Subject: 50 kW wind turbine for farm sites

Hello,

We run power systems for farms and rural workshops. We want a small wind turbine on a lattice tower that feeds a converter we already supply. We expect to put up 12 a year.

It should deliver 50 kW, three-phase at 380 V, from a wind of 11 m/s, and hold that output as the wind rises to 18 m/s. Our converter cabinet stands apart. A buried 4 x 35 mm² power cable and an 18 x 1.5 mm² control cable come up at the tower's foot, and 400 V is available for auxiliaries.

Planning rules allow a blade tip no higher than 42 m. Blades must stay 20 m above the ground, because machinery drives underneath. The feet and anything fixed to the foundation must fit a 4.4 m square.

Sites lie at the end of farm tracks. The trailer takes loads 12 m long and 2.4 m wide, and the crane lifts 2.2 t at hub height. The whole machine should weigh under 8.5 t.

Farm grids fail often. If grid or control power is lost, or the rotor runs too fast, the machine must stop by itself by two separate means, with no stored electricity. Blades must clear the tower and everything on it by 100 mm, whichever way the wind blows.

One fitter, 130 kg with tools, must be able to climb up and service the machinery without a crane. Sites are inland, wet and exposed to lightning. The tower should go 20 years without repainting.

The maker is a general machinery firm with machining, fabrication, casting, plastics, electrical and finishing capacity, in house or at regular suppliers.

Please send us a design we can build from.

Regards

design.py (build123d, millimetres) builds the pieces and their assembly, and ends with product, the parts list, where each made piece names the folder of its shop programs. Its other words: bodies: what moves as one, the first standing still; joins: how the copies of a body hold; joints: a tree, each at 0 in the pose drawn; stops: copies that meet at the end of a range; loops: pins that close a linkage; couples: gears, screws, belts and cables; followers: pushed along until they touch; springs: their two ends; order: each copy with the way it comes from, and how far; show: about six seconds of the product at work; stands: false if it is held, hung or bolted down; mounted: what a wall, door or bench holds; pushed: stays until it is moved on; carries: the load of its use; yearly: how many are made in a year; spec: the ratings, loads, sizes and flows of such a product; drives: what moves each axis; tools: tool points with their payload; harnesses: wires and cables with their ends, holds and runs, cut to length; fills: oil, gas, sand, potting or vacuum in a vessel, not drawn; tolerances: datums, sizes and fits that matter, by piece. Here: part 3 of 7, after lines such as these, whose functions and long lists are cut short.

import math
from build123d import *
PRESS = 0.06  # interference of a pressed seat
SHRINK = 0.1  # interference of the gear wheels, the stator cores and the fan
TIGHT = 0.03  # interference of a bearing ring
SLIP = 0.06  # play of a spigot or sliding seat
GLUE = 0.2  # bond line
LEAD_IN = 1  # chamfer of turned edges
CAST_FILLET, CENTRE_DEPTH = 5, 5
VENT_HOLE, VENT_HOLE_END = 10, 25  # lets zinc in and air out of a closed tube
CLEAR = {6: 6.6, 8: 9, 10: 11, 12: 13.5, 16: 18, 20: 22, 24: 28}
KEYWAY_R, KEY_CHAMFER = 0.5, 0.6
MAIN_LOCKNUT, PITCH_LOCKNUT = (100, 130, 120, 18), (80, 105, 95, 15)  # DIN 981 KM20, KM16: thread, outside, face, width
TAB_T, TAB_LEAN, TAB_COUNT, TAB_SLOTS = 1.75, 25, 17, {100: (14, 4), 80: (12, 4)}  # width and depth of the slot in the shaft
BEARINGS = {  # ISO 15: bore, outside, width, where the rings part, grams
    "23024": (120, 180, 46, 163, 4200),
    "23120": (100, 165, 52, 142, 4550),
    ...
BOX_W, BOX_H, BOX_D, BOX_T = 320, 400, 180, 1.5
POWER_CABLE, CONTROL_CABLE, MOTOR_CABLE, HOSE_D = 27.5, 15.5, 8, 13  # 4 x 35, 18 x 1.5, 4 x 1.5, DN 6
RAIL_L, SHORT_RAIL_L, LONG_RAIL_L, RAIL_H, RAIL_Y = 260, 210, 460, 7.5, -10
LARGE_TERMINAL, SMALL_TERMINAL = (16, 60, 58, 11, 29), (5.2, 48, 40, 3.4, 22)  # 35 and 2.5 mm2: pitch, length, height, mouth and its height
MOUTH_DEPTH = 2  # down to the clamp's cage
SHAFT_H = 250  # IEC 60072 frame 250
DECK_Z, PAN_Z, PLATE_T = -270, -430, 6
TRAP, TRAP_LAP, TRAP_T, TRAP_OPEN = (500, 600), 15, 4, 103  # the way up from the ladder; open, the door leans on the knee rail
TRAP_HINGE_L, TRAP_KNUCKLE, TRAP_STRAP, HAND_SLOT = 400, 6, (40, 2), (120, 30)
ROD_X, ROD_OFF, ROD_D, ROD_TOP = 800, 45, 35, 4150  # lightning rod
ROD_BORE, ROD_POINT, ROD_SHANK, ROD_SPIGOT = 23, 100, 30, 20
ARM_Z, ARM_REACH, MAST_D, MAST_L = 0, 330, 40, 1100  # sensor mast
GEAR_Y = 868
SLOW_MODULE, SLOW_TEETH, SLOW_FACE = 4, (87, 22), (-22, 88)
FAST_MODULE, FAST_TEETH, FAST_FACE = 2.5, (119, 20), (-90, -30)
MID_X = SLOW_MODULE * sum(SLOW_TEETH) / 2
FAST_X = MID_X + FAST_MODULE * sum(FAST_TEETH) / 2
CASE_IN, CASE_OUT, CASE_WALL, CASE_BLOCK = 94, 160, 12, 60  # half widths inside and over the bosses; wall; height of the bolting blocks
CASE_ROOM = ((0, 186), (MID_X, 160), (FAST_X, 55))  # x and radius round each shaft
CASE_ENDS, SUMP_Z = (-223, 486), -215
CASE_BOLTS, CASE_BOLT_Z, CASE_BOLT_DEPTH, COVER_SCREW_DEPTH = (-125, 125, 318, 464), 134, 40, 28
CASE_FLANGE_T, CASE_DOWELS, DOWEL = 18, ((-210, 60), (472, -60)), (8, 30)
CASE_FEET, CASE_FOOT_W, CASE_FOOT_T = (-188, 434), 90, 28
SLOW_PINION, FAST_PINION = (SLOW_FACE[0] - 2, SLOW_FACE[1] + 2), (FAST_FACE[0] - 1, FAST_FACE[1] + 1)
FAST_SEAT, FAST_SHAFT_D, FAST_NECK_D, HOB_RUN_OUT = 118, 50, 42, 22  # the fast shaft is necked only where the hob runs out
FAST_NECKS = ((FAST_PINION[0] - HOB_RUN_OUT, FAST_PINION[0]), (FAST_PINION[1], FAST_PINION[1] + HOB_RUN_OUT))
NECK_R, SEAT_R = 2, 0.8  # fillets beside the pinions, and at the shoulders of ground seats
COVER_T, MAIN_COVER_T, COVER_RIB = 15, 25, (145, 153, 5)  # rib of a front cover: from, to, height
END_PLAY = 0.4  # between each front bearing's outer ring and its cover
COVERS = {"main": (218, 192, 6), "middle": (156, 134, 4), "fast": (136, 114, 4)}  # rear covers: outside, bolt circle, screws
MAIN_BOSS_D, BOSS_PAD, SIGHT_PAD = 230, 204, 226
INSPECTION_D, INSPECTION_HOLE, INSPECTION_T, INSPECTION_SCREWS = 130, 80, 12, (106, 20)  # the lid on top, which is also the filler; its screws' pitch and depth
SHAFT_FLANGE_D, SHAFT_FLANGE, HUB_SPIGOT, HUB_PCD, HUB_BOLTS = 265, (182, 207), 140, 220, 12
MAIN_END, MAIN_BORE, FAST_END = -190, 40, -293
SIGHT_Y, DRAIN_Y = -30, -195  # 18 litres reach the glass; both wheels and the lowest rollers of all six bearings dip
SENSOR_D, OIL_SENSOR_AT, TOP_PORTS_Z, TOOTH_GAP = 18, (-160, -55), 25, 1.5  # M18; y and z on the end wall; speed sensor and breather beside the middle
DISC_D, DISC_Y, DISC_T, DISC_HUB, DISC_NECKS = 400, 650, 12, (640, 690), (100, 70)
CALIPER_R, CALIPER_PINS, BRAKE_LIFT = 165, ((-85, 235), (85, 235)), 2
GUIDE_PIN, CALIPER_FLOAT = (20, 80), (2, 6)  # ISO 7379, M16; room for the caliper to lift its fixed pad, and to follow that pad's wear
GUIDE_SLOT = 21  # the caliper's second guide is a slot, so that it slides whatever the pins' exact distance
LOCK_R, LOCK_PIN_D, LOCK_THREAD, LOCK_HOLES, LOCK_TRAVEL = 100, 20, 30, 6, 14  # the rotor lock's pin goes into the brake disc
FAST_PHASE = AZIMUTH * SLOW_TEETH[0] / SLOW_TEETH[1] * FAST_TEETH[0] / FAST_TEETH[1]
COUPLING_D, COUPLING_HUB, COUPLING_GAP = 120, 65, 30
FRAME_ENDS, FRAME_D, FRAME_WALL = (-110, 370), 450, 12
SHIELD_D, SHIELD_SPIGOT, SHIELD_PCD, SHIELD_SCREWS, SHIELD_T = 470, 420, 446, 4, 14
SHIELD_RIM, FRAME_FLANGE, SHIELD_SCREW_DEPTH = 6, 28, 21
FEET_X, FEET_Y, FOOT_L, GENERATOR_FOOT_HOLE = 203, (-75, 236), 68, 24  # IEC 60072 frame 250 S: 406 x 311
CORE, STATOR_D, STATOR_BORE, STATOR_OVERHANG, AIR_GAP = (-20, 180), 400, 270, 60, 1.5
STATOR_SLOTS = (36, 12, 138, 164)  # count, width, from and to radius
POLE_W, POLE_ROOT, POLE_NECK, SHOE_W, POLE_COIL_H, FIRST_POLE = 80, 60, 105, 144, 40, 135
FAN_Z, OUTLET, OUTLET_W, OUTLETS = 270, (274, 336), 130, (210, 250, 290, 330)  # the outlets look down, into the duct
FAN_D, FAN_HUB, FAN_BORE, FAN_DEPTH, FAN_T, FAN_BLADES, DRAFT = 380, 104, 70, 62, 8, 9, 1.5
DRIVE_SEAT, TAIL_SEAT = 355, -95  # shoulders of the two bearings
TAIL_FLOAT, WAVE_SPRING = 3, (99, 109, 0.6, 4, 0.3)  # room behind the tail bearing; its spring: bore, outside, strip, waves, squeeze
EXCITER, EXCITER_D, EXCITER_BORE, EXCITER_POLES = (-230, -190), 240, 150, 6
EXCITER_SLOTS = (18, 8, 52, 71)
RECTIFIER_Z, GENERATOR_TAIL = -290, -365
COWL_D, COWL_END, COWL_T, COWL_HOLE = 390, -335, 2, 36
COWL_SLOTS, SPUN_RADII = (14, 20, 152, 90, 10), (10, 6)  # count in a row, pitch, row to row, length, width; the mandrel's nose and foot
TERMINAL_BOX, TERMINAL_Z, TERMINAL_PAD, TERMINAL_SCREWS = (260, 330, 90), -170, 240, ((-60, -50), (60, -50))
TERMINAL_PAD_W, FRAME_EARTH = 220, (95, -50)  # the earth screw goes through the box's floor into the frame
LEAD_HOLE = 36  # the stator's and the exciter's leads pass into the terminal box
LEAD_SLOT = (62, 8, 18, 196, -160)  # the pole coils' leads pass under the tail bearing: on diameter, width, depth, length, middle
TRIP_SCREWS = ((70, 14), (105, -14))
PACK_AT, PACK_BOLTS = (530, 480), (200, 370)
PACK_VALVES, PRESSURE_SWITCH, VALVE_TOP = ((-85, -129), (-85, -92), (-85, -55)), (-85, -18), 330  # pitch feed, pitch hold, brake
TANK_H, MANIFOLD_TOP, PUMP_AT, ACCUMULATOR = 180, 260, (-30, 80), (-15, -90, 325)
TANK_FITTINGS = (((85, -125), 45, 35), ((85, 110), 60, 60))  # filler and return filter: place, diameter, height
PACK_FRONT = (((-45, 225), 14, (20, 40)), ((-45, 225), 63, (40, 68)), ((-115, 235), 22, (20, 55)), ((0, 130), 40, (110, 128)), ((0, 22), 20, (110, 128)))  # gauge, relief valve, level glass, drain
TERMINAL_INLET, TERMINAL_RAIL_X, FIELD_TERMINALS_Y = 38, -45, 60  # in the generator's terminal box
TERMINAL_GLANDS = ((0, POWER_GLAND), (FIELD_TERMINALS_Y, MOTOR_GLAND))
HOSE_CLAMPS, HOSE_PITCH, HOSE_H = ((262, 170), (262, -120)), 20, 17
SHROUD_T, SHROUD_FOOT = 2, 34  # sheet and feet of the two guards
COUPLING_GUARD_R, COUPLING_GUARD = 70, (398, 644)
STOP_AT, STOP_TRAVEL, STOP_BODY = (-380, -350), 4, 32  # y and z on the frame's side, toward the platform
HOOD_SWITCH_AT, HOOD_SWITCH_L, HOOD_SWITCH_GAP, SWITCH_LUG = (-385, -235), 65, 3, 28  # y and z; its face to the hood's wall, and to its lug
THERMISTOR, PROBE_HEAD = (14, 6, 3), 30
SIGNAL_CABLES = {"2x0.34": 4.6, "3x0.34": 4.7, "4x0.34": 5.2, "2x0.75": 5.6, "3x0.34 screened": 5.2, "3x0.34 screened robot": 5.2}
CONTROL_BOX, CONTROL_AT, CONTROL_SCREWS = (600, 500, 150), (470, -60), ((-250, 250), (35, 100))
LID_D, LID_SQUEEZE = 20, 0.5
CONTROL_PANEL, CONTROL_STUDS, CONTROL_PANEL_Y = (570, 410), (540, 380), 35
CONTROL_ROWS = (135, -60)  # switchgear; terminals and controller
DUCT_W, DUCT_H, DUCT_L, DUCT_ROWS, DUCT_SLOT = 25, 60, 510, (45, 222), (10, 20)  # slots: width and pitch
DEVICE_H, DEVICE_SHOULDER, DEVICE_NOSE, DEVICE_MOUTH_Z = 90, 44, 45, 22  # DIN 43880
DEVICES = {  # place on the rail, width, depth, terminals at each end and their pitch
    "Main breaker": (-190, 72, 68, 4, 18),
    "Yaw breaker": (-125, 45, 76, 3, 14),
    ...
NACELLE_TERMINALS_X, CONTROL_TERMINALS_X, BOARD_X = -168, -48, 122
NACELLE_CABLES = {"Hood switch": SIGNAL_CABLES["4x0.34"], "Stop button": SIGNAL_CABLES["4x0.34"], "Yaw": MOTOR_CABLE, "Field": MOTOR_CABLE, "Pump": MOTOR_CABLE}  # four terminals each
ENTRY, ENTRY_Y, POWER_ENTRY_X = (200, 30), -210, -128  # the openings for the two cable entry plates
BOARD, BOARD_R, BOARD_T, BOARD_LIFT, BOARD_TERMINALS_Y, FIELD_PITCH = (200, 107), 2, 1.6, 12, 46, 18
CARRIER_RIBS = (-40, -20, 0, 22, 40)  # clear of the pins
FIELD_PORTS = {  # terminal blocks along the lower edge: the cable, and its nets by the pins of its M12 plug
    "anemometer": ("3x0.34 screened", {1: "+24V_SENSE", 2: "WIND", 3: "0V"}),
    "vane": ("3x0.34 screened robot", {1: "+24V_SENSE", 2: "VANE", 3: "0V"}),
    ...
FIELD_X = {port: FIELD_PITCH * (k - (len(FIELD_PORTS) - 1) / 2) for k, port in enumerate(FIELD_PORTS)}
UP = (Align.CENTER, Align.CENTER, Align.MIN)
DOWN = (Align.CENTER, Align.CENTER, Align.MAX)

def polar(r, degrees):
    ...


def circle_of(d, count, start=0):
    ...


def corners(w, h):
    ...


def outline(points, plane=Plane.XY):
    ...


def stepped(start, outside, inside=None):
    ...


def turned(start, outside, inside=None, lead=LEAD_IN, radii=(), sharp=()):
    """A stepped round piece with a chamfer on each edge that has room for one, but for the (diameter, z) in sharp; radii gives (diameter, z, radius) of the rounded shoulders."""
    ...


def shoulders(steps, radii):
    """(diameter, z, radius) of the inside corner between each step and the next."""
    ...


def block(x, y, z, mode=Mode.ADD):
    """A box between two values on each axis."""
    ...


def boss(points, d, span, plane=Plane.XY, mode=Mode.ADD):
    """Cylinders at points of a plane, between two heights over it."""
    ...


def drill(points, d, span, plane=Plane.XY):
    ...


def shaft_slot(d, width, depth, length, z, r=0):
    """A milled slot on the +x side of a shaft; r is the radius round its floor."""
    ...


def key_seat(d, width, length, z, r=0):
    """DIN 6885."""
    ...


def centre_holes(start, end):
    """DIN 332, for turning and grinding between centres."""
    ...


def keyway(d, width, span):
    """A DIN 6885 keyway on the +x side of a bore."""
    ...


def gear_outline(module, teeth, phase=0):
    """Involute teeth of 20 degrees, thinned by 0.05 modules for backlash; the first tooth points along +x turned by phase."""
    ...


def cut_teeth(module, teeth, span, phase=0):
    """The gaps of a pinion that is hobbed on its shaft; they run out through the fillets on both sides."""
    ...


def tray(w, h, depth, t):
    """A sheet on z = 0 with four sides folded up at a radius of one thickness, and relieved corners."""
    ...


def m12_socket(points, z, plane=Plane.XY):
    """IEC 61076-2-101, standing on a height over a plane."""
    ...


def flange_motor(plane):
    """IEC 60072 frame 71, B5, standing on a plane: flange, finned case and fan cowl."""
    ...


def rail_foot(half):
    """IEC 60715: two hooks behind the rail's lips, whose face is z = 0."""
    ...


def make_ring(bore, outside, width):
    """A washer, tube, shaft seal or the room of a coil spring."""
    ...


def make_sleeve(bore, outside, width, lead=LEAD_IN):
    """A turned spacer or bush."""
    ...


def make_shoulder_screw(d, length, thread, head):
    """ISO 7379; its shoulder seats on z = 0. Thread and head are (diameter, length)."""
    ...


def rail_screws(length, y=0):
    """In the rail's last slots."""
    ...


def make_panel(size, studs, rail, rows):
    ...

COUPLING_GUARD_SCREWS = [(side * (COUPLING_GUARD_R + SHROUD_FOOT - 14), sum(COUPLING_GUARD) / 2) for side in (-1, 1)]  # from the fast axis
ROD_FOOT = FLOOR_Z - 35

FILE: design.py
def make_trap_hinge(fixed):
    """One leaf of a weld-on butt hinge along x. The fixed one has the pin and the outer knuckles, and lies on the floor; the other lies on the door."""
    (wide, t), half, r = TRAP_STRAP, TRAP_HINGE_L / 2, TRAP_KNUCKLE - 1
    seat = -TRAP_KNUCKLE + TRAP_T * (not fixed)
    gaps = [(-half / 2 - 0.2, half / 2 + 0.2)] if fixed else [(-half, -half / 2), (half / 2, half)]
    with BuildPart() as leaf:
        block((-half, half), (0, -wide if fixed else wide), (seat, seat + t))
        boss([(0, 0)], 2 * r, (-half, half), Plane.YZ)
        for gap in gaps:
            block(gap, (-TRAP_KNUCKLE, TRAP_KNUCKLE), (-TRAP_KNUCKLE, TRAP_KNUCKLE), Mode.SUBTRACT)
        boss([(0, 0)], r + SLIP * (not fixed), (-half, half), Plane.YZ, Mode.ADD if fixed else Mode.SUBTRACT)
    return leaf.part


def make_rod_lug():
    with BuildPart() as lug:
        with BuildSketch():
            with Locations((0, (ROD_OFF - 20) / 2)):
                RectangleRounded(60, ROD_OFF + 36, 8)
        extrude(amount=5)
        Hole(ROD_D / 2 + 0.15)
    return lug.part


def make_lightning_rod():
    length = ROD_TOP - ROD_POINT - ROD_FOOT
    with BuildPart() as rod:
        add(make_ring(ROD_BORE, ROD_D, length))
        drill([(0, length - 2 * VENT_HOLE_END)], VENT_HOLE, (0, ROD_D), Plane.YZ)
    return rod.part


def make_rod_point():
    spigot = ROD_BORE / 2 - 0.1
    with BuildPart() as point:
        revolve(outline([(0, -ROD_SPIGOT), (spigot, -ROD_SPIGOT), (spigot, 0), (ROD_D / 2, 0), (ROD_D / 2, ROD_SHANK), (3, ROD_POINT), (0, ROD_POINT)], Plane.XZ), Axis.Z)
    return point.part


def make_sensor_mast():
    with BuildPart() as mast:
        add(make_ring(MAST_D - 4, MAST_D, MAST_L))
        drill([(0, VENT_HOLE_END)], VENT_HOLE, (0, MAST_D), Plane.YZ)
    return mast.part


# ================================================================ units on the deck
def make_power_pack():
    """Tank with pump motor, filter, filler and level glass; valve block with pressure switch, relief valve, gauge and accumulator."""
    with BuildPart() as pack:
        Box(PACK_BOLTS[0] + 40, PACK_BOLTS[1] + 26, 5, align=UP)
        with BuildSketch():
            RectangleRounded(PACK_BOLTS[0] + 40, PACK_BOLTS[1] - 40, 15)
        extrude(amount=TANK_H)
        with BuildSketch(Plane.XY.offset(TANK_H)):
            RectangleRounded(PACK_BOLTS[0] + 48, PACK_BOLTS[1] - 32, 19)
        extrude(amount=-8)
        flange_motor(Plane((*PUMP_AT, TANK_H)))
        block((-140, -70), (PUMP_AT[1] - 40, PUMP_AT[1] + 40), (250, 325))
        block((-110, 20), (-150, -2), (TANK_H, MANIFOLD_TOP))
        boss(PACK_VALVES, 34, (MANIFOLD_TOP, VALVE_TOP))
        boss([PRESSURE_SWITCH], 27, (MANIFOLD_TOP, VALVE_TOP))
        m12_socket([*PACK_VALVES, PRESSURE_SWITCH], VALVE_TOP)
        boss([ACCUMULATOR[:2]], 30, (MANIFOLD_TOP, ACCUMULATOR[2]))
        with Locations(ACCUMULATOR):
            Sphere(48)
        for spot, d, height in TANK_FITTINGS:
            boss([spot], d - 10, (TANK_H, TANK_H + height))
            boss([spot], d, (TANK_H + height - 18, TANK_H + height))
        for spot, d, span in PACK_FRONT:
            boss([spot], d, span, Plane.YZ)
        drill(corners(*PACK_BOLTS), CLEAR[8], (0, 5))
    return pack.part


def make_hose_clamp():
    """DIN 3015-3: weld plate, two shells, cover plate and bolt; the hoses run along y."""
    with BuildPart() as clamp:
        Box(46, 34, 3, align=UP)
        Box(2 * HOSE_PITCH, 30, 2 * HOSE_H, align=UP)
        with BuildSketch(Plane.XY.offset(2 * HOSE_H)):
            RegularPolygon(5, 6, major_radius=False)
        extrude(amount=4)
        drill([(side * HOSE_PITCH / 2, HOSE_H) for side in (-1, 1)], HOSE_D, (-15, 15), Plane.XZ)
    return clamp.part


def lidded_box(w, h, depth):
    """A folded box with a pilot hole in each of two sides for its lid's screws."""
    tray(w, h, depth, BOX_T)
    drill([(0, depth - LID_D / 2)], 3.3, (-w, w), Plane.YZ)


def make_lid(w, h):
    """It laps over its box, whose rim meets it just inside the bends."""
    with BuildPart() as lid:
        tray(w + 2 * BOX_T, h + 2 * BOX_T + 1, LID_D + 2 * BOX_T, BOX_T)
        drill([(0, LID_D / 2 + 2 * BOX_T)], 4.5, (-w, w), Plane.YZ)
    return lid.part


# ================================================================ control box, switchgear and sensors
CONTROL_POINTS = [(x, depth) for x in CONTROL_SCREWS[0] for depth in CONTROL_SCREWS[1]]
CONTROL_FLOOR = Plane.XZ.offset(CONTROL_BOX[1] / 2)
NACELLE_CABLE_X = {name: NACELLE_TERMINALS_X + 4 * SMALL_TERMINAL[0] * (k - 2) for k, name in enumerate(NACELLE_CABLES)}
SIDE_DUCT_X, SIDE_DUCT_L = (DUCT_W - DUCT_L) / 2, DUCT_ROWS[1] - DUCT_ROWS[0] - DUCT_W


def make_control_box():
    with BuildPart() as box:
        lidded_box(*CONTROL_BOX)
        drill(CONTROL_POINTS, CLEAR[8], (-BOX_T, 0), CONTROL_FLOOR)
        with BuildSketch():
            with Locations((POWER_ENTRY_X, ENTRY_Y), (BOARD_X, ENTRY_Y)):
                RectangleRounded(*ENTRY, 4)
        extrude(amount=BOX_T, mode=Mode.SUBTRACT)
    return box.part


def make_control_lid():
    return make_lid(*CONTROL_BOX[:2])


def make_control_panel():
    return make_panel(CONTROL_PANEL, CONTROL_STUDS, LONG_RAIL_L, [y - CONTROL_PANEL_Y for y in CONTROL_ROWS])


def make_entry_plate(cables):
    """It snaps into its opening from outside, and a membrane grips each cable; cables gives their x and diameter."""
    with BuildPart() as plate:
        for grow, start, end in ((6, -6, 0), (0, 0, BOX_T), (0.6, BOX_T, 6)):
            with BuildSketch(Plane.XY.offset(start)):
                RectangleRounded(ENTRY[0] + 2 * grow, ENTRY[1] + 2 * grow, 4 + grow)
            extrude(amount=end - start)
        chamfer(plate.edges().group_by(Axis.Z)[-1], 2)
        for x, d in cables:
            drill([(x, 0)], d, (-6, 6))
    return plate.part


def make_power_entry():
    cables = [(CONTROL_TERMINALS_X, CONTROL_CABLE), *((NACELLE_CABLE_X[name], d) for name, d in NACELLE_CABLES.items())]
    return make_entry_plate([(x - POWER_ENTRY_X, d) for x, d in cables])


def make_signal_entry():
    return make_entry_plate([(FIELD_X[port], SIGNAL_CABLES[kind]) for port, (kind, _) in FIELD_PORTS.items()])


def make_duct(length, junction=False):
    """Slotted wiring duct with its cover, along x; at a junction, the fingers at its start are broken out."""
    width, pitch = DUCT_SLOT
    with BuildPart() as duct:
        Box(length, DUCT_W, DUCT_H, align=UP)
        block((-length / 2, length / 2), (1.5 - DUCT_W / 2, DUCT_W / 2 - 1.5), (2, DUCT_H - 1.5), Mode.SUBTRACT)
        with Locations((0, 0, DUCT_H / 2 + 1)):
            with GridLocations(pitch, 0, length // pitch, 1):
                Box(width, DUCT_W, DUCT_H - 10, mode=Mode.SUBTRACT)
            if junction:
                with Locations((SIDE_DUCT_X, 0)):
                    Box(DUCT_W - 3, DUCT_W, DUCT_H - 10, mode=Mode.SUBTRACT)
    return duct.part


def make_device(name):
    """Switchgear on an IEC 60715 foot, with screw terminals in both shoulders; z = 0 is the face of the rail's lips."""
    _, width, depth, poles, pitch = DEVICES[name]
    row, mouth = [pitch * (k - (poles - 1) / 2) for k in range(poles)], min(7, pitch - 2.5)
    with BuildPart() as device:
        Box(width, DEVICE_H, DEVICE_SHOULDER, align=UP)
        Box(width, DEVICE_NOSE, depth, align=UP)
        chamfer(device.edges().filter_by(Axis.X).group_by(Axis.Z)[-1], 1.5)
        rail_foot(width / 2)
        for side in (-1, 1):
            drill([(x, DEVICE_MOUTH_Z) for x in row], mouth, (side * DEVICE_H / 2, side * (DEVICE_H / 2 - MOUTH_DEPTH)), Plane.XZ)
            drill([(x, side * (DEVICE_H + DEVICE_NOSE) / 4) for x in row], mouth, (DEVICE_SHOULDER - 6, DEVICE_SHOULDER))
        if "breaker" in name:
            block((4 - width / 2, width / 2 - 4), (2, 9), (depth, depth + 8))  # the toggle
        else:
            block((-width / 3, width / 3), (-5, 5), (depth - 1.5, depth), Mode.SUBTRACT)  # the window of its flag or lamps
    return device.part


def make_board_carrier():
    """The board lies on a ledge all round and on ribs, under a catch at each end; z = 0 is the face of the rail's lips."""
    (length, width), top = BOARD, BOARD_LIFT + BOARD_T
    with BuildPart() as carrier:
        Box(length + 4, width + 4, top, align=UP)
        for grow, floor in ((-3, 2.5), (0.2, BOARD_LIFT)):
            with Locations((0, 0, floor)):
                Box(length + grow, width + grow, top, align=UP, mode=Mode.SUBTRACT)
        with Locations(*[(0, y) for y in CARRIER_RIBS]):
            Box(length - 8, 2, BOARD_LIFT, align=UP)
        for side in (-1, 1):
            block((side * (length / 2 - 2), side * (length / 2 + 2)), (-16, 16), (2.5, top), Mode.SUBTRACT)
            catch = [(0.1, 2.5), (1.5, 2.5), (1.5, top + 2.5), (0.5, top + 2.5), (-0.6, top + 0.4), (-0.6, top), (0.1, top)]
            extrude(outline([(side * (length / 2 + x), z) for x, z in catch], Plane.XZ), 15, both=True)
        rail_foot(length / 2 - 10)
    return carrier.part


def make_controller():
    with BuildPart() as board:
        with BuildSketch():
            RectangleRounded(*BOARD, BOARD_R)
        extrude(amount=BOARD_T)
    return board.part


def make_stop_switch():
    """IEC 60947-5-1, 22 mm; z = 0 is the wall's outer face, and the socket points inward along +z."""
    with BuildPart() as switch:
        revolve(stepped(-16, [(36, 0), (22, STOP_BODY - 10), (19, STOP_BODY)], [(18.1, -2), (0, STOP_BODY)]), Axis.Z)
        m12_socket([(0, 0)], STOP_BODY)
    return switch.part


def make_stop_button():
    with BuildPart() as button:
        revolve(stepped(-30 - STOP_TRAVEL, [(40, -16 - STOP_TRAVEL), (18, -2 - STOP_TRAVEL)]), Axis.Z)
        fillet(button.edges().sort_by(Axis.Z)[0], 8)
    return button.part


def make_hood_switch():
    """M18 x 1, with its sensing face on z = 0."""
    with BuildPart() as switch:
        revolve(stepped(0, [(SENSOR_D - 1.5, 4), (SENSOR_D, HOOD_SWITCH_L)]), Axis.Z)
        m12_socket([(0, 0)], HOOD_SWITCH_L)
    return switch.part


def make_probe(d, length):
    """A sensor that screws into the gear case, M18 x 1.5, with its tip at -length."""
    with BuildPart() as probe:
        with BuildSketch():
            RegularPolygon(12, 6, major_radius=False)
        extrude(amount=10)
        revolve(stepped(-length, [(d, -12), (SENSOR_D, 0), (20, PROBE_HEAD)]), Axis.Z)
        m12_socket([(0, 0)], PROBE_HEAD)
    return probe.part


def make_speed_sensor():
    """It counts the slow wheel's teeth."""
    return make_probe(15, BOSS_PAD + INSPECTION_T - SLOW_MODULE * (SLOW_TEETH[0] + 2) / 2 - TOOTH_GAP)


def make_thermistor():
    with BuildPart() as thermistor:
        Box(*THERMISTOR, align=UP)
        fillet(thermistor.edges().filter_by(Axis.X).group_by(Axis.Z)[-1], 2)
    return thermistor.part


# ================================================================ gearbox
SHAFTS = {"main": (0, "23024", "23120", CASE_IN), "middle": (MID_X, "22310", "22310", CASE_IN), "fast": (FAST_X, "22208", "22308", FAST_SEAT)}  # x, front and rear bearing, their inner faces
CASE_BOLT_POINTS = [(x, side * CASE_BOLT_Z) for x in CASE_BOLTS for side in (-1, 1)]
CASE_FOOT_POINTS = [(x, side * CASE_BOLT_Z) for x in CASE_FEET for side in (-1, 1)]
PLAN = Plane((0, 0, 0), (1, 0, 0), (0, 1, 0))  # seen from above, for pieces whose y is up
INSPECTION_POINTS = circle_of(INSPECTION_SCREWS[0], 2)
PLUG_D = 20  # M20 x 1.5 for breather, sight glass and drain


def cover_screws(shaft):
    _, pcd, count = COVERS[shaft]
    return circle_of(pcd, count, 180 / count)


def case_outline(upper, grow):
    """The room round the wheels, or with grow the wall's outside."""
    (_, big), (mid_x, mid), (end_x, small) = CASE_ROOM
    with BuildSketch(mode=Mode.PRIVATE) as sketch:
        if upper:
            lean = math.degrees(math.acos((big - mid) / mid_x))
            fall = math.degrees(math.acos((mid - small) / (end_x - mid_x)))
            with BuildLine():
                arcs = [CenterArc((x, 0), r + grow, a, b - a) for (x, r), a, b in zip(CASE_ROOM, (180, lean, fall), (lean, fall, 0))]
                for a, b in zip(arcs, [*arcs[1:], arcs[0]]):
                    Line(a @ 1, b @ 0)
            make_face()
        else:
            Polygon((-big - grow, 0), (-big - grow, SUMP_Z - grow), (end_x + small + grow, SUMP_Z - grow), (end_x + small + grow, 0), align=None)
            fillet(sketch.vertices().group_by(Axis.Y)[0], 8 + grow)
    return sketch.sketch


def case_body(upper, grow):
    """The outline between the two side walls, rounded where it meets them."""
    with BuildPart(mode=Mode.PRIVATE) as body:
        extrude(case_outline(upper, grow), CASE_IN + grow, both=True)
        fillet([edge for edge in body.edges().filter_by(Axis.Z, reverse=True) if abs(edge.center().Y) > 1], CAST_FILLET + grow)
    return body.part


def cast_pad(x, y, z):
    """A flange, block or foot between two values on each axis, with its upright corners rounded."""
    with BuildSketch(PLAN.offset(min(y)), mode=Mode.PRIVATE) as plan:
        with Locations((sum(x) / 2, -sum(z) / 2)):
            RectangleRounded(abs(x[1] - x[0]), abs(z[1] - z[0]), 2 * CAST_FILLET)
    extrude(plan.sketch, abs(y[1] - y[0]))


def case_half(upper):
    """Walls, joint flange, bolting blocks and bearing bosses of one half, on its side of y = 0."""
    side = 1 if upper else -1
    add(case_body(upper, CASE_WALL))
    cast_pad(CASE_ENDS, (0, side * CASE_FLANGE_T), (-CASE_IN - 30, CASE_IN + 30))
    for face in (-1, 1):
        span = (face * CASE_IN, face * CASE_OUT)
        cast_pad((CASE_BOLTS[0] - 22, CASE_ENDS[1]), (0, side * CASE_BLOCK), span)
        for shaft, (x, *_) in SHAFTS.items():
            boss([(x, 0)], MAIN_BOSS_D if shaft == "main" else COVERS[shaft][0], span)
    split(bisect_by=PLAN, keep=Keep.TOP if upper else Keep.BOTTOM)


def case_casting(upper):
    """The upper half has the filler boss and a lifting lug; the lower one feet, ribs and the bosses of sight glass, drain and oil sensor."""
    case_half(upper)
    if upper:
        boss([(0, 0)], INSPECTION_D, (CASE_ROOM[0][1] - 10, BOSS_PAD), PLAN)
        extrude(outline([(105, 175), (205, 165), (180, 240), (130, 240)]), 8, both=True)
        drill([(155, 213)], 25, (-8, 8))
    else:
        for x in CASE_FEET:
            cast_pad((x - CASE_FOOT_W / 2, x + CASE_FOOT_W / 2), (-SHAFT_H, CASE_FOOT_T - SHAFT_H), (-CASE_OUT, CASE_OUT))
        for x in (-60, 60, MID_X):
            rib = [(-CASE_BLOCK, -CASE_OUT + 8), (-CASE_BLOCK, CASE_OUT - 8), (SUMP_Z, CASE_IN + 20), (SUMP_Z, -CASE_IN - 20)]
            extrude(outline(rib, Plane.YZ.offset(x)), 6, both=True)
        boss([(DRAIN_Y, 0), OIL_SENSOR_AT], 40, (-BOSS_PAD, -CASE_ROOM[0][1]), Plane.YZ)
        boss([(SIGHT_Y, 0)], 40, (-SIGHT_PAD, -CASE_ROOM[0][1]), Plane.YZ)
    add(case_body(upper, 0), mode=Mode.SUBTRACT)


def case_bores(upper):
    """The bearing seats, the grooves of the front covers, the tapped holes of the rear ones, and the dowel holes."""
    for shaft, (x, front, rear, _) in SHAFTS.items():
        drill([(x, 0)], BEARINGS[front][1], (CASE_IN, CASE_OUT))
        drill([(x, 0)], BEARINGS[front][1] + 2 * COVER_RIB[2] + 1, COVER_RIB[:2])
        drill([(x, 0)], BEARINGS[rear][1], (-CASE_OUT, -CASE_IN))
        drill([(x + u, v) for u, v in cover_screws(shaft) if (v > 0) == upper], 10, (-CASE_OUT, COVER_SCREW_DEPTH - CASE_OUT))
    drill(CASE_DOWELS, DOWEL[0], (-CASE_FLANGE_T, CASE_FLANGE_T), PLAN)


def make_lower_case():
    with BuildPart() as case:
        case_casting(False)
        case_bores(False)
        drill([(SIGHT_Y, 0), (DRAIN_Y, 0)], PLUG_D, (-SIGHT_PAD, -CASE_ROOM[0][1]), Plane.YZ)
        drill([OIL_SENSOR_AT], SENSOR_D, (-BOSS_PAD, -CASE_ROOM[0][1]), Plane.YZ)
        drill(CASE_BOLT_POINTS, 16, (-CASE_BOLT_DEPTH, 0), PLAN)
        drill(CASE_FOOT_POINTS, CLEAR[20], (-SHAFT_H, CASE_FOOT_T - SHAFT_H), PLAN)
    return case.part


def make_upper_case():
    with BuildPart() as case:
        case_casting(True)
        case_bores(True)
        drill([(0, 0)], INSPECTION_HOLE, (0, BOSS_PAD), PLAN)
        drill(INSPECTION_POINTS, 8, (BOSS_PAD - INSPECTION_SCREWS[1], BOSS_PAD), PLAN)
        drill(CASE_BOLT_POINTS, CLEAR[16], (0, CASE_BLOCK), PLAN)
    return case.part


def make_inspection_lid():
    """Tapped for the breather and the speed sensor."""
    with BuildPart() as lid:
        Cylinder(INSPECTION_D / 2, INSPECTION_T, align=UP)
        for points, d in (([(0, TOP_PORTS_Z)], PLUG_D), ([(0, -TOP_PORTS_Z)], SENSOR_D), (INSPECTION_POINTS, CLEAR[8])):
            drill(points, d, (0, INSPECTION_T))
    return lid.part


def make_plug(height):
    """Drain plug, sight glass or breather, M20 x 1.5."""
    with BuildPart() as plug:
        with BuildSketch():
            RegularPolygon(13.5, 6, major_radius=False)
        extrude(amount=8)
        revolve(stepped(-12, [(PLUG_D, 0), (24, height)]), Axis.Z)
    return plug.part


MAIN_WASHER_Z = -CASE_IN - BEARINGS["23120"][2] - TAB_T
MAIN_THREAD = (-168, MAIN_WASHER_Z + TAB_T)
MAIN_KEY, MIDDLE_KEY, FAST_KEY = (110, 28, 90, sum(SLOW_FACE) / 2), (60, 18, 50, sum(FAST_FACE) / 2), (35, 10, 100, FAST_END + 56)  # shaft, width, length, middle
MAIN_TAB_SLOT = (MAIN_LOCKNUT[0], *TAB_SLOTS[MAIN_LOCKNUT[0]], 40, MAIN_THREAD[0] + 8)
WHEEL_COLLARS = ((135, CASE_IN - SLOW_FACE[1]), (76, CASE_IN + FAST_FACE[0]))
WHEEL_HOLLOW, WHEEL_FILLET, WHEEL_HOLES, WHEEL_HOLE_D = (170, 300, 37), 4, circle_of(185, 8, 22.5), 50  # hub, rim and depth in the slow wheel; holes in the fast one


def make_main_shaft():
    shoulder = CASE_IN + BEARINGS["23024"][2]
    steps = [(90, MAIN_THREAD[0]), (100, MAIN_THREAD[1]), (97, MAIN_THREAD[1] + 4), (100 + TIGHT, SLOW_FACE[0] + 2), (110 + SHRINK, CASE_IN + 1), (120 + TIGHT, shoulder), (135, SHAFT_FLANGE[0]),
             (SHAFT_FLANGE_D, SHAFT_FLANGE[1]), (HUB_SPIGOT - SLIP, SHAFT_FLANGE[1] + 5)]
    with BuildPart() as shaft:
        turned(MAIN_END, steps, [(MAIN_BORE, steps[-1][1])], radii=[(135, SHAFT_FLANGE[0], 6)])
        key_seat(*MAIN_KEY, KEYWAY_R)
        shaft_slot(*MAIN_TAB_SLOT, KEYWAY_R)
        drill(circle_of(HUB_PCD, HUB_BOLTS, 180 / HUB_BOLTS), 16, SHAFT_FLANGE)
    return shaft.part


def keyed_bore(part, bore, key, width):
    Hole(bore / 2)
    chamfer(part.edges().filter_by(GeomType.CIRCLE).filter_by(lambda edge: abs(2 * edge.radius - bore) < 0.01), LEAD_IN)
    keyway(bore, key, (0, width))


def spur_wheel(wheel, module, teeth, width, collar, bore, key):
    """The collar, (diameter, length), meets the bearing."""
    extrude(gear_outline(module, teeth), width)
    turned(0, [(collar[0] + 8 * NECK_R, width), (collar[0], width + collar[1])], lead=0, radii=[(collar[0], width, NECK_R)])
    keyed_bore(wheel, bore, key, width + collar[1])


def make_slow_wheel():
    """Hollow on both sides between hub and rim."""
    (hub, rim, depth), width = WHEEL_HOLLOW, SLOW_FACE[1] - SLOW_FACE[0]
    with BuildPart() as wheel:
        spur_wheel(wheel, SLOW_MODULE, SLOW_TEETH[0], width, WHEEL_COLLARS[0], *MAIN_KEY[:2])
        with BuildSketch(Plane.XZ):
            with Locations(*[((rim + hub) / 4, z) for z in (0, width)]):
                RectangleRounded((rim - hub) / 2, 2 * depth, WHEEL_FILLET)
        revolve(axis=Axis.Z, mode=Mode.SUBTRACT)
    return wheel.part


def make_fast_wheel():
    """Lightened by a ring of holes."""
    width = FAST_FACE[1] - FAST_FACE[0]
    with BuildPart() as wheel:
        spur_wheel(wheel, FAST_MODULE, FAST_TEETH[0], width, WHEEL_COLLARS[1], *MIDDLE_KEY[:2])
        drill(WHEEL_HOLES, WHEEL_HOLE_D, (0, width))
    return wheel.part


def make_middle_shaft():
    end = CASE_IN + BEARINGS["22310"][2]
    steps = [(50 + TIGHT / 2, FAST_FACE[0] + 1), (60 + SHRINK, FAST_FACE[1]), (68, SLOW_PINION[0]), (SLOW_MODULE * (SLOW_TEETH[1] + 2), SLOW_PINION[1]), (64, CASE_IN), (50 + TIGHT / 2, end)]
    with BuildPart() as shaft:
        turned(-end, steps, radii=shoulders(steps, (SEAT_R, SEAT_R, NECK_R, NECK_R, SEAT_R)))
        cut_teeth(SLOW_MODULE, SLOW_TEETH[1], SLOW_PINION, 180 / SLOW_TEETH[1])
        key_seat(*MIDDLE_KEY, KEYWAY_R)
        centre_holes(-end, end)
    return shaft.part


def make_fast_shaft():
    end = FAST_SEAT + BEARINGS["22208"][2]
    (rear, start), (stop, front), tips = *FAST_NECKS, FAST_MODULE * (FAST_TEETH[1] + 2)
    steps = [(35 + PRESS / 2, DISC_HUB[1] - GEAR_Y), (40 + TIGHT / 2, -FAST_SEAT), (FAST_SHAFT_D, rear), (FAST_NECK_D, start), (tips, stop), (FAST_NECK_D, front), (FAST_SHAFT_D, FAST_SEAT), (40 + TIGHT / 2, end)]
    with BuildPart() as shaft:
        turned(FAST_END, steps, radii=shoulders(steps, (SEAT_R, SEAT_R, *[NECK_R] * 4, SEAT_R)), sharp=[(FAST_SHAFT_D, rear), (tips, start), (tips, stop), (FAST_SHAFT_D, front)])
        cut_teeth(FAST_MODULE, FAST_TEETH[1], FAST_PINION, 180 / FAST_TEETH[1])
        key_seat(*FAST_KEY, KEYWAY_R)
        centre_holes(FAST_END, end)
    return shaft.part


def make_rear_spacer():
    return make_sleeve(100.2, 120, CASE_IN + SLOW_FACE[0])


SEALS = {"front": (135, 160, 12), "rear": (90, 110, 12), "fast": (40, 62, 8), "pitch": (120, 150, 12), "swivel": (30, 47, 7)}  # DIN 3760


def make_front_cover(shaft):
    """Its rib lies in a groove of the split case; its rim limits the float of the bearing's outer ring."""
    _, number, _, seat = SHAFTS[shaft]
    _, d, width, *_ = BEARINGS[number]
    start = seat + width + END_PLAY
    bore, outside, depth = SEALS["front"]
    inside = [(d - 16, start + 2), (bore + 3, CASE_OUT - depth), (outside, CASE_OUT)] if shaft == "main" else [(d - 14, COVER_RIB[0]), (0, CASE_OUT)]
    with BuildPart() as cover:
        turned(start, [(d - SLIP, COVER_RIB[0] + SLIP), (d + 2 * COVER_RIB[2], COVER_RIB[1]), (d - SLIP, CASE_OUT)], inside)
    return cover.part


def cover_back(shaft):
    """The main cover is deeper, to take the locknut."""
    return -CASE_OUT - (MAIN_COVER_T if shaft == "main" else COVER_T)


def rear_cover(shaft, seal=None, lead=LEAD_IN):
    """Flange, and a spigot that bears on the bearing's outer ring."""
    _, _, number, seat = SHAFTS[shaft]
    _, d, width, *_ = BEARINGS[number]
    start, end = cover_back(shaft), -seat - width
    inside = [(seal[1], start + seal[2]), (seal[0] + 3, start + COVER_T)] if seal else [(0, -CASE_OUT)]
    turned(start, [(COVERS[shaft][0], -CASE_OUT), (d - SLIP, end)], [*inside, (d - 14, end)], lead)
    drill(cover_screws(shaft), CLEAR[10], (start, -CASE_OUT))


def make_main_rear_cover():
    with BuildPart() as cover:
        rear_cover("main", SEALS["rear"])
    return cover.part


def make_middle_rear_cover():
    with BuildPart() as cover:
        rear_cover("middle")
    return cover.part

def make_brake_bracket():
    """The fast shaft's rear cover, drawn up into an arm for the caliper's guide pins and the rotor lock."""
    plate = (-CASE_OUT - COVER_T, -CASE_OUT)
    reach, top, r = CALIPER_PINS[1][0] + 25, CALIPER_PINS[1][1] + 25, COVERS["fast"][0] / 2
    x, y = polar(r, math.degrees(math.atan2(top, reach) - math.acos(r / math.hypot(reach, top))))
    with BuildPart() as bracket:
        extrude(outline([(-x, y), (x, y), (reach, top), (-reach, top)], Plane.XY.offset(plate[0])), COVER_T)
        Hole(SEALS["fast"][1] / 2)
        rear_cover("fast", SEALS["fast"], lead=0)
        drill(CALIPER_PINS, 16, plate)
        drill([(0, LOCK_R)], LOCK_THREAD, plate)
    return bracket.part


# ================================================================ brake and coupling, on the fast axis
BRACKET_FACE = GEAR_Y - CASE_OUT - COVER_T
LOCK_NOSE = DISC_Y + DISC_T + 2 - BRACKET_FACE - COVER_T
LOCK_POINTS = circle_of(2 * LOCK_R, LOCK_HOLES, 90 - FAST_PHASE)


def make_brake_disc():
    with BuildPart() as disc:
        turned(DISC_HUB[0], [(DISC_NECKS[0], DISC_Y), (DISC_D, DISC_Y + DISC_T), (DISC_NECKS[1], DISC_HUB[1])], [(FAST_KEY[0], DISC_HUB[1])])
        keyway(*FAST_KEY[:2], DISC_HUB)
        drill(LOCK_POINTS, LOCK_PIN_D + 1, (DISC_Y, DISC_Y + DISC_T))
    return disc.part


def make_caliper():
    """Spring-applied, oil-released: fixed jaw with its pad, bridge and spring housing. It floats on two guide pins."""
    back, reach = BRACKET_FACE - CALIPER_FLOAT[0], CALIPER_PINS[1][0] + 20
    guides = (BRACKET_FACE - GUIDE_PIN[1] + CALIPER_FLOAT[1], back)
    with BuildPart() as caliper:
        block((-reach, reach), (CALIPER_R - 40, CALIPER_PINS[1][1] + 20), guides)
        boss([(0, CALIPER_R)], 170, (DISC_Y - 185, DISC_Y - 12))
        block((-reach, reach), (0, DISC_D / 2 + 5), (DISC_Y - 12, DISC_Y + DISC_T + 8), Mode.SUBTRACT)
        boss([(0, CALIPER_R)], 64, (DISC_Y + DISC_T, back))
        drill([(0, CALIPER_R)], 64.1, (DISC_Y - 60 - BRAKE_LIFT, DISC_Y))
        drill(CALIPER_PINS[:1], GUIDE_PIN[0], guides)
        with BuildSketch(Plane.XY.offset(guides[0])):
            with Locations(CALIPER_PINS[1]):
                SlotOverall(GUIDE_SLOT, GUIDE_PIN[0])
        extrude(amount=guides[1] - guides[0], mode=Mode.SUBTRACT)
    return caliper.part


def make_guide_pin():
    return make_shoulder_screw(*GUIDE_PIN, (16, 22), (30, 14))


def make_lock_body():
    """Index plunger, M30 x 2; z = 0 is the bracket's face toward the gear case."""
    with BuildPart() as body:
        with BuildSketch():
            RegularPolygon(18, 6, major_radius=False)
        extrude(amount=10)
        boss([(0, 0)], LOCK_THREAD, (LOCK_NOSE + 1, 0))
        Hole(LOCK_PIN_D / 2)
    return body.part


def make_lock_pin():
    """Drawn back, in its rest notch."""
    with BuildPart() as pin:
        turned(LOCK_NOSE, [(LOCK_PIN_D - SLIP, 10 + LOCK_TRAVEL), (26, 20 + LOCK_TRAVEL), (36, 30 + LOCK_TRAVEL)])
    return pin.part


def make_brake_piston():
    with BuildPart() as piston:
        Cylinder(32, 60, align=DOWN)
    return piston.part


def sectors(count, start, arc, z):
    """Claws or petals of the jaw coupling."""
    with BuildSketch(Plane.XY.offset(z), mode=Mode.PRIVATE) as sketch:
        for k in range(count):
            a = start + 360 * k / count
            Polygon(polar(25, a - arc / 2), polar(COUPLING_D, a - arc / 2), polar(COUPLING_D, a + arc / 2), polar(25, a + arc / 2), align=None)
        Circle(COUPLING_D / 2, mode=Mode.INTERSECT)
        Circle(36, mode=Mode.SUBTRACT)
    return sketch.sketch


def make_coupling_hub(bore, key, first_claw):
    with BuildPart() as hub:
        Cylinder(COUPLING_D / 2, COUPLING_HUB, align=DOWN)
        extrude(sectors(4, first_claw, 25, 0), COUPLING_GAP - 3)
        Hole(bore / 2)
        keyway(bore, key, (-COUPLING_HUB, 0))
    return hub.part


def make_coupling_spider():
    with BuildPart() as spider:
        extrude(sectors(8, 22.5, 20, 0), COUPLING_GAP)
        revolve(stepped(0, [(72, COUPLING_GAP)], [(60, COUPLING_GAP)]), Axis.Z)
    return spider.part


def make_coupling_guard():
    """An arch of sheet over the coupling, with two feet on the deck."""
    r, t = COUPLING_GUARD_R, SHROUD_T
    with BuildPart() as guard:
        with BuildSketch(Plane.XY.offset(COUPLING_GUARD[0])) as arch:
            with Locations((0, DECK_Z)):
                Rectangle(2 * (r + SHROUD_FOOT), t, align=(Align.CENTER, Align.MIN))
            for radius, mode in ((r + t, Mode.ADD), (r, Mode.SUBTRACT)):
                Circle(radius, mode=mode)
                Rectangle(2 * radius, -DECK_Z, align=(Align.CENTER, Align.MAX), mode=mode)
            for x, y, radius in ((r, DECK_Z, 2 * t), (r + t, DECK_Z + t, t)):
                fillet([arch.vertices().sort_by_distance((side * x, y, 0))[0] for side in (-1, 1)], radius)
        extrude(amount=COUPLING_GUARD[1] - COUPLING_GUARD[0])
        drill([(x, -z) for x, z in COUPLING_GUARD_SCREWS], CLEAR[6], (DECK_Z, DECK_Z + t), PLAN)
    return guard.part


# ================================================================ generator: four poles, brushless
GENERATOR_NOSE = DISC_HUB[0] - COUPLING_HUB - COUPLING_GAP
GENERATOR_KEY, CORE_KEY, FAN_KEY = (55, 16, 56, GENERATOR_NOSE - COUPLING_HUB / 2), (70, 20, 180, sum(CORE) / 2), (FAN_BORE, 20, 56, FAN_Z + (FAN_DEPTH + FAN_T) / 2)
SHIELD_POINTS = circle_of(SHIELD_PCD, SHIELD_SCREWS)
GENERATOR_FEET = [(side * FEET_X, -z) for side in (-1, 1) for z in FEET_Y]


def radial(degrees, z):
    """A plane whose normal leaves the z axis at that angle and height."""
    return Plane((0, 0, z), (0, 0, 1), (*polar(1, degrees), 0))


def frame_casting():
    """Barrel with its flanges, feet, terminal pad, lifting lug, core ribs and air outlets."""
    rear, front = FRAME_ENDS
    turned(rear, [(SHIELD_D, rear + FRAME_FLANGE), (FRAME_D, front - FRAME_FLANGE), (SHIELD_D, front)], radii=[(FRAME_D, z, CAST_FILLET) for z in (rear + FRAME_FLANGE, front - FRAME_FLANGE)])
    for side in (-1, 1):
        foot = [(140, -SHAFT_H), (FEET_X + FOOT_L / 2, -SHAFT_H), (FEET_X + FOOT_L / 2, CASE_FOOT_T - SHAFT_H), (165, CASE_FOOT_T - SHAFT_H), (165, -140), (140, -140)]
        for z in FEET_Y:
            extrude(outline([(side * x, y) for x, y in foot], Plane.XY.offset(z)), FOOT_L / 2, both=True)
    block((-TERMINAL_PAD_W / 2, TERMINAL_PAD_W / 2), (190, TERMINAL_PAD), (TERMINAL_SCREWS[0][1] - 25, TERMINAL_SCREWS[0][1] + 25))
    extrude(outline([(215, 60), (215, 160), (280, 135), (280, 85)], Plane.YZ), 8, both=True)
    drill([(253, 110)], 25, (-8, 8), Plane.YZ)
    revolve(stepped(rear, [(SHIELD_SPIGOT, rear + FRAME_FLANGE), (FRAME_D - 2 * FRAME_WALL, front - FRAME_FLANGE), (SHIELD_SPIGOT, front)]), Axis.Z, mode=Mode.SUBTRACT)
    with Locations((0, 0, sum(CORE) / 2)):
        with PolarLocations(STATOR_D / 2 + 6, 6, 30):
            Box(20, 24, CORE[1] - CORE[0] + 10)  # the air passes between these ribs
    with Locations(*[radial(a, sum(OUTLET) / 2).location * Pos(0, 0, FRAME_D / 2) for a in OUTLETS]):
        Box(OUTLET[1] - OUTLET[0], OUTLET_W, 70, mode=Mode.SUBTRACT)
    drill([(0, -TERMINAL_SCREWS[0][1])], LEAD_HOLE, (190, TERMINAL_PAD), PLAN)


def make_generator_frame():
    rear, front = FRAME_ENDS
    with BuildPart() as frame:
        frame_casting()
        drill([(0, 0)], STATOR_D, FRAME_ENDS)
        drill(SHIELD_POINTS, 10, (rear, rear + SHIELD_SCREW_DEPTH))
        drill(SHIELD_POINTS, 10, (front - SHIELD_SCREW_DEPTH, front))
        drill(GENERATOR_FEET, GENERATOR_FOOT_HOLE, (-SHAFT_H, CASE_FOOT_T - SHAFT_H), PLAN)
        drill([(x, -z) for x, z in (*TERMINAL_SCREWS, FRAME_EARTH)], 8, (TERMINAL_PAD - 16, TERMINAL_PAD), PLAN)
    return frame.part


def shield(number, seat, shaft, floating=False):
    """An end shield with its joint face on z = 0 and its outside toward +z; the bearing's inner face lies at seat. A floating bearing slides as the shaft warms."""
    _, d, width, *_ = BEARINGS[number]
    top, hub = seat + width + 9, d + 30
    bore = [(d + SLIP / 2, seat + width + TAIL_FLOAT)] if floating else [(d - TIGHT, seat + width), (d - 14, seat + width + 3)]
    turned(seat - 4, [(hub, 0), (SHIELD_D, SHIELD_T), (hub, top)], [*bore, (shaft + 1, top)], radii=[(hub, z, CAST_FILLET) for z in (0, SHIELD_T)])
    revolve(stepped(-SHIELD_RIM, [(SHIELD_SPIGOT - SLIP, 0)], [(SHIELD_SPIGOT - 24, 0)]), Axis.Z)
    drill(SHIELD_POINTS, CLEAR[10], (0, SHIELD_T))


def make_drive_shield():
    with BuildPart() as end:
        shield("6312", DRIVE_SEAT - FRAME_ENDS[1], 60)
    return end.part


def make_tail_shield():
    """With the air inlets, and the collar that carries the exciter."""
    near, far = FRAME_ENDS[0] - EXCITER[1], FRAME_ENDS[0] - EXCITER[0]
    with BuildPart() as end:
        shield("6310", FRAME_ENDS[0] - TAIL_SEAT, 45, floating=True)
        revolve(stepped(SHIELD_T, [(EXCITER_D + 16, far)], [(EXCITER_D - 8, near), (EXCITER_D, far)]), Axis.Z)
        drill(circle_of(322, 10), 52, (0, SHIELD_T))
    return end.part


def make_wave_spring():
    """It preloads both bearings of the generator."""
    bore, outside, t, waves, squeeze = WAVE_SPRING
    rise, half_wave = (TAIL_FLOAT + squeeze - t) / 2, 180 / waves
    stations = [(a, TAIL_FLOAT / 2 + rise * math.cos(math.radians(a * waves))) for a in (half_wave * k / 4 for k in range(9))]
    with BuildPart() as spring:
        wave = loft([Rot(0, 0, a) * stepped(z - t / 2, [(outside, z + t / 2)], [(bore, z + t / 2)]) for a, z in stations], mode=Mode.PRIVATE)
        with PolarLocations(0, waves):
            add(wave)
    return spring.part


def slot_pattern(slots, z, less=0):
    count, width, inner, outer = slots
    with BuildSketch(Plane.XY.offset(z), mode=Mode.PRIVATE) as sketch:
        with PolarLocations((inner + outer) / 2, count):
            Rectangle(outer - inner - 2 * less, width - 2 * less)
    return sketch.sketch


def make_stator_core():
    length = CORE[1] - CORE[0]
    with BuildPart() as core:
        with BuildSketch():
            Circle((STATOR_D + SHRINK) / 2)
            Circle(STATOR_BORE / 2, mode=Mode.SUBTRACT)
            with PolarLocations(STATOR_BORE / 2, STATOR_SLOTS[0]):
                Rectangle(10, 3.5, mode=Mode.SUBTRACT)
        extrude(amount=length)
        extrude(slot_pattern(STATOR_SLOTS, 0), length, mode=Mode.SUBTRACT)
    return core.part


def make_slot_winding(slots, length, heads, overhang):
    """The conductors in their lined slots, and the two winding heads between the given diameters."""
    with BuildPart() as winding:
        extrude(slot_pattern(slots, -8, GLUE), length + 16)
        for start in (-overhang, length + 8):
            revolve(stepped(start, [(heads[1], start + overhang - 8)], [(heads[0], start + overhang - 8)]), Axis.Z)
    return winding.part


def make_stator_winding():
    return make_slot_winding(STATOR_SLOTS, CORE[1] - CORE[0], (275, 350), STATOR_OVERHANG)


def make_rotor_core():
    """The keyway lies between two poles."""
    length = CORE[1] - CORE[0]
    with BuildPart() as core:
        with BuildSketch():
            Rectangle(2 * POLE_ROOT, 2 * POLE_ROOT, rotation=FIRST_POLE)
            with PolarLocations(0, 4, FIRST_POLE):
                Rectangle(POLE_NECK, POLE_W, align=(Align.MIN, Align.CENTER))
            with PolarLocations(POLE_NECK, 4, FIRST_POLE):
                Rectangle(40, SHOE_W, align=(Align.MIN, Align.CENTER))
            Circle(STATOR_BORE / 2 - AIR_GAP, mode=Mode.INTERSECT)
            Circle(CORE_KEY[0] / 2, mode=Mode.SUBTRACT)
        extrude(amount=length)
        keyway(*CORE_KEY[:2], (0, length))
    return core.part


def make_pole_coil(length, width, build, height):
    """Wound round a pole that stands along z."""
    with BuildPart() as coil:
        with BuildSketch():
            RectangleRounded(length + 2 * build + 6, width + 2 * build, build)
            RectangleRounded(length + 6, width + 2 * GLUE, 3, mode=Mode.SUBTRACT)
        extrude(amount=height)
    return coil.part


def make_field_coil():
    return make_pole_coil(CORE[1] - CORE[0], POLE_W, 22, POLE_COIL_H)


def make_generator_shaft():
    tail = TAIL_SEAT - BEARINGS["6310"][2]
    steps = [(30 + PRESS, RECTIFIER_Z), (40 + PRESS, EXCITER[1]), (45, tail), (50 + TIGHT / 2, TAIL_SEAT), (LEAD_SLOT[0], CORE[0]), (CORE_KEY[0] + PRESS, CORE[1]), (80, FAN_Z),
             (FAN_BORE + SHRINK, DRIVE_SEAT), (60 + TIGHT / 2, GENERATOR_NOSE - COUPLING_HUB), (GENERATOR_KEY[0] + PRESS / 2, GENERATOR_NOSE)]
    with BuildPart() as shaft:
        turned(GENERATOR_TAIL, steps)
        for seat in (CORE_KEY, FAN_KEY, GENERATOR_KEY):
            key_seat(*seat)
        shaft_slot(*LEAD_SLOT)
    return shaft.part


def make_fan():
    with BuildPart() as fan:
        with BuildSketch(Plane.XY.offset(FAN_DEPTH)):
            Circle(FAN_HUB / 2)
            with PolarLocations(145, FAN_BLADES):
                SlotOverall(76, 9)
        extrude(amount=-FAN_DEPTH, taper=DRAFT)
        boss([(0, 0)], FAN_D, (FAN_DEPTH, FAN_DEPTH + FAN_T))
        fillet([edge for edge in fan.edges().filter_by_position(Axis.Z, FAN_DEPTH - 0.1, FAN_DEPTH + 0.1) if edge.length < FAN_D], 3)
        keyed_bore(fan, *FAN_KEY[:2], FAN_DEPTH + FAN_T)
    return fan.part


def make_exciter_stator():
    with BuildPart() as core:
        with BuildSketch():
            Circle((EXCITER_D + SHRINK) / 2)
            RegularPolygon(100, EXCITER_POLES, major_radius=False, rotation=180 / EXCITER_POLES, mode=Mode.SUBTRACT)
            with PolarLocations(88, EXCITER_POLES):
                Rectangle(28, 34)
            with PolarLocations(74, EXCITER_POLES):
                Rectangle(12, 54)
            Circle(EXCITER_BORE / 2, mode=Mode.SUBTRACT)
        extrude(amount=EXCITER[1] - EXCITER[0])
    return core.part


def make_exciter_coil():
    return make_pole_coil(EXCITER[1] - EXCITER[0], 34, 12, 18)


def make_exciter_rotor():
    length = EXCITER[1] - EXCITER[0]
    with BuildPart() as core:
        with BuildSketch():
            Circle(EXCITER_BORE / 2 - 0.8)
            Circle(20, mode=Mode.SUBTRACT)
            with PolarLocations(EXCITER_BORE / 2, EXCITER_SLOTS[0]):
                Rectangle(10, 2.5, mode=Mode.SUBTRACT)
        extrude(amount=length)
        extrude(slot_pattern(EXCITER_SLOTS, 0), length, mode=Mode.SUBTRACT)
    return core.part


def make_exciter_winding():
    return make_slot_winding(EXCITER_SLOTS, EXCITER[1] - EXCITER[0], (100, 144), 24)


def make_rectifier():
    """Six diodes on a ring that turns with the shaft."""
    with BuildPart() as ring:
        revolve(stepped(0, [(130, 8), (60, 24)], [(40, 24)]), Axis.Z)
        boss(circle_of(98, 6), 16, (8, 22))
    return ring.part


def make_exciter_cowl():
    """A spun cup under the tail shield's screws, with air slots in its end; z = 0 lies on the shield."""
    depth, r = FRAME_ENDS[0] - SHIELD_T - COWL_END, COWL_D / 2
    (nose, foot), (count, pitch, rows, *slot) = SPUN_RADII, COWL_SLOTS
    with BuildPart() as cowl:
        with BuildSketch(Plane.XZ) as wall:
            Polygon((r - COWL_T, 0), (SHIELD_D / 2, 0), (SHIELD_D / 2, COWL_T), (r, COWL_T), (r, depth), (COWL_HOLE / 2, depth), (COWL_HOLE / 2, depth - COWL_T), (r - COWL_T, depth - COWL_T), align=None)
            for x, y, radius in ((r - COWL_T, 0, foot), (r, COWL_T, foot - COWL_T), (r, depth, nose + COWL_T), (r - COWL_T, depth - COWL_T, nose)):
                fillet(wall.vertices().sort_by_distance((x, y, 0))[0], radius)
        revolve(axis=Axis.Z)
        with BuildSketch(Plane.XY.offset(depth)):
            with GridLocations(pitch, rows, count, 2):
                SlotOverall(*slot, rotation=90)
        extrude(amount=-COWL_T, mode=Mode.SUBTRACT)
        drill(SHIELD_POINTS, CLEAR[10], (0, COWL_T))
        drill([(-x, y) for x, y in TRIP_SCREWS], CLEAR[6], (depth - COWL_T, depth))
    return cowl.part


def make_terminal_box():
    """z is up, y upwind."""
    with BuildPart() as box:
        lidded_box(*TERMINAL_BOX)
        drill([(-x, z - TERMINAL_Z) for x, z in (*TERMINAL_SCREWS, FRAME_EARTH)], CLEAR[8], (0, BOX_T))
        drill([(0, TERMINAL_SCREWS[0][1] - TERMINAL_Z)], LEAD_HOLE + 4, (0, BOX_T))
        for y, thread in TERMINAL_GLANDS:
            drill([(y, TERMINAL_INLET)], thread + 0.3, (0, TERMINAL_BOX[0]), Plane.YZ)  # EN 62444 gland holes
        drill([(TERMINAL_RAIL_X, y) for y, _ in rail_screws(SHORT_RAIL_L)], 3.3, (0, BOX_T))
    return box.part


def make_terminal_lid():
    return make_lid(*TERMINAL_BOX[:2])
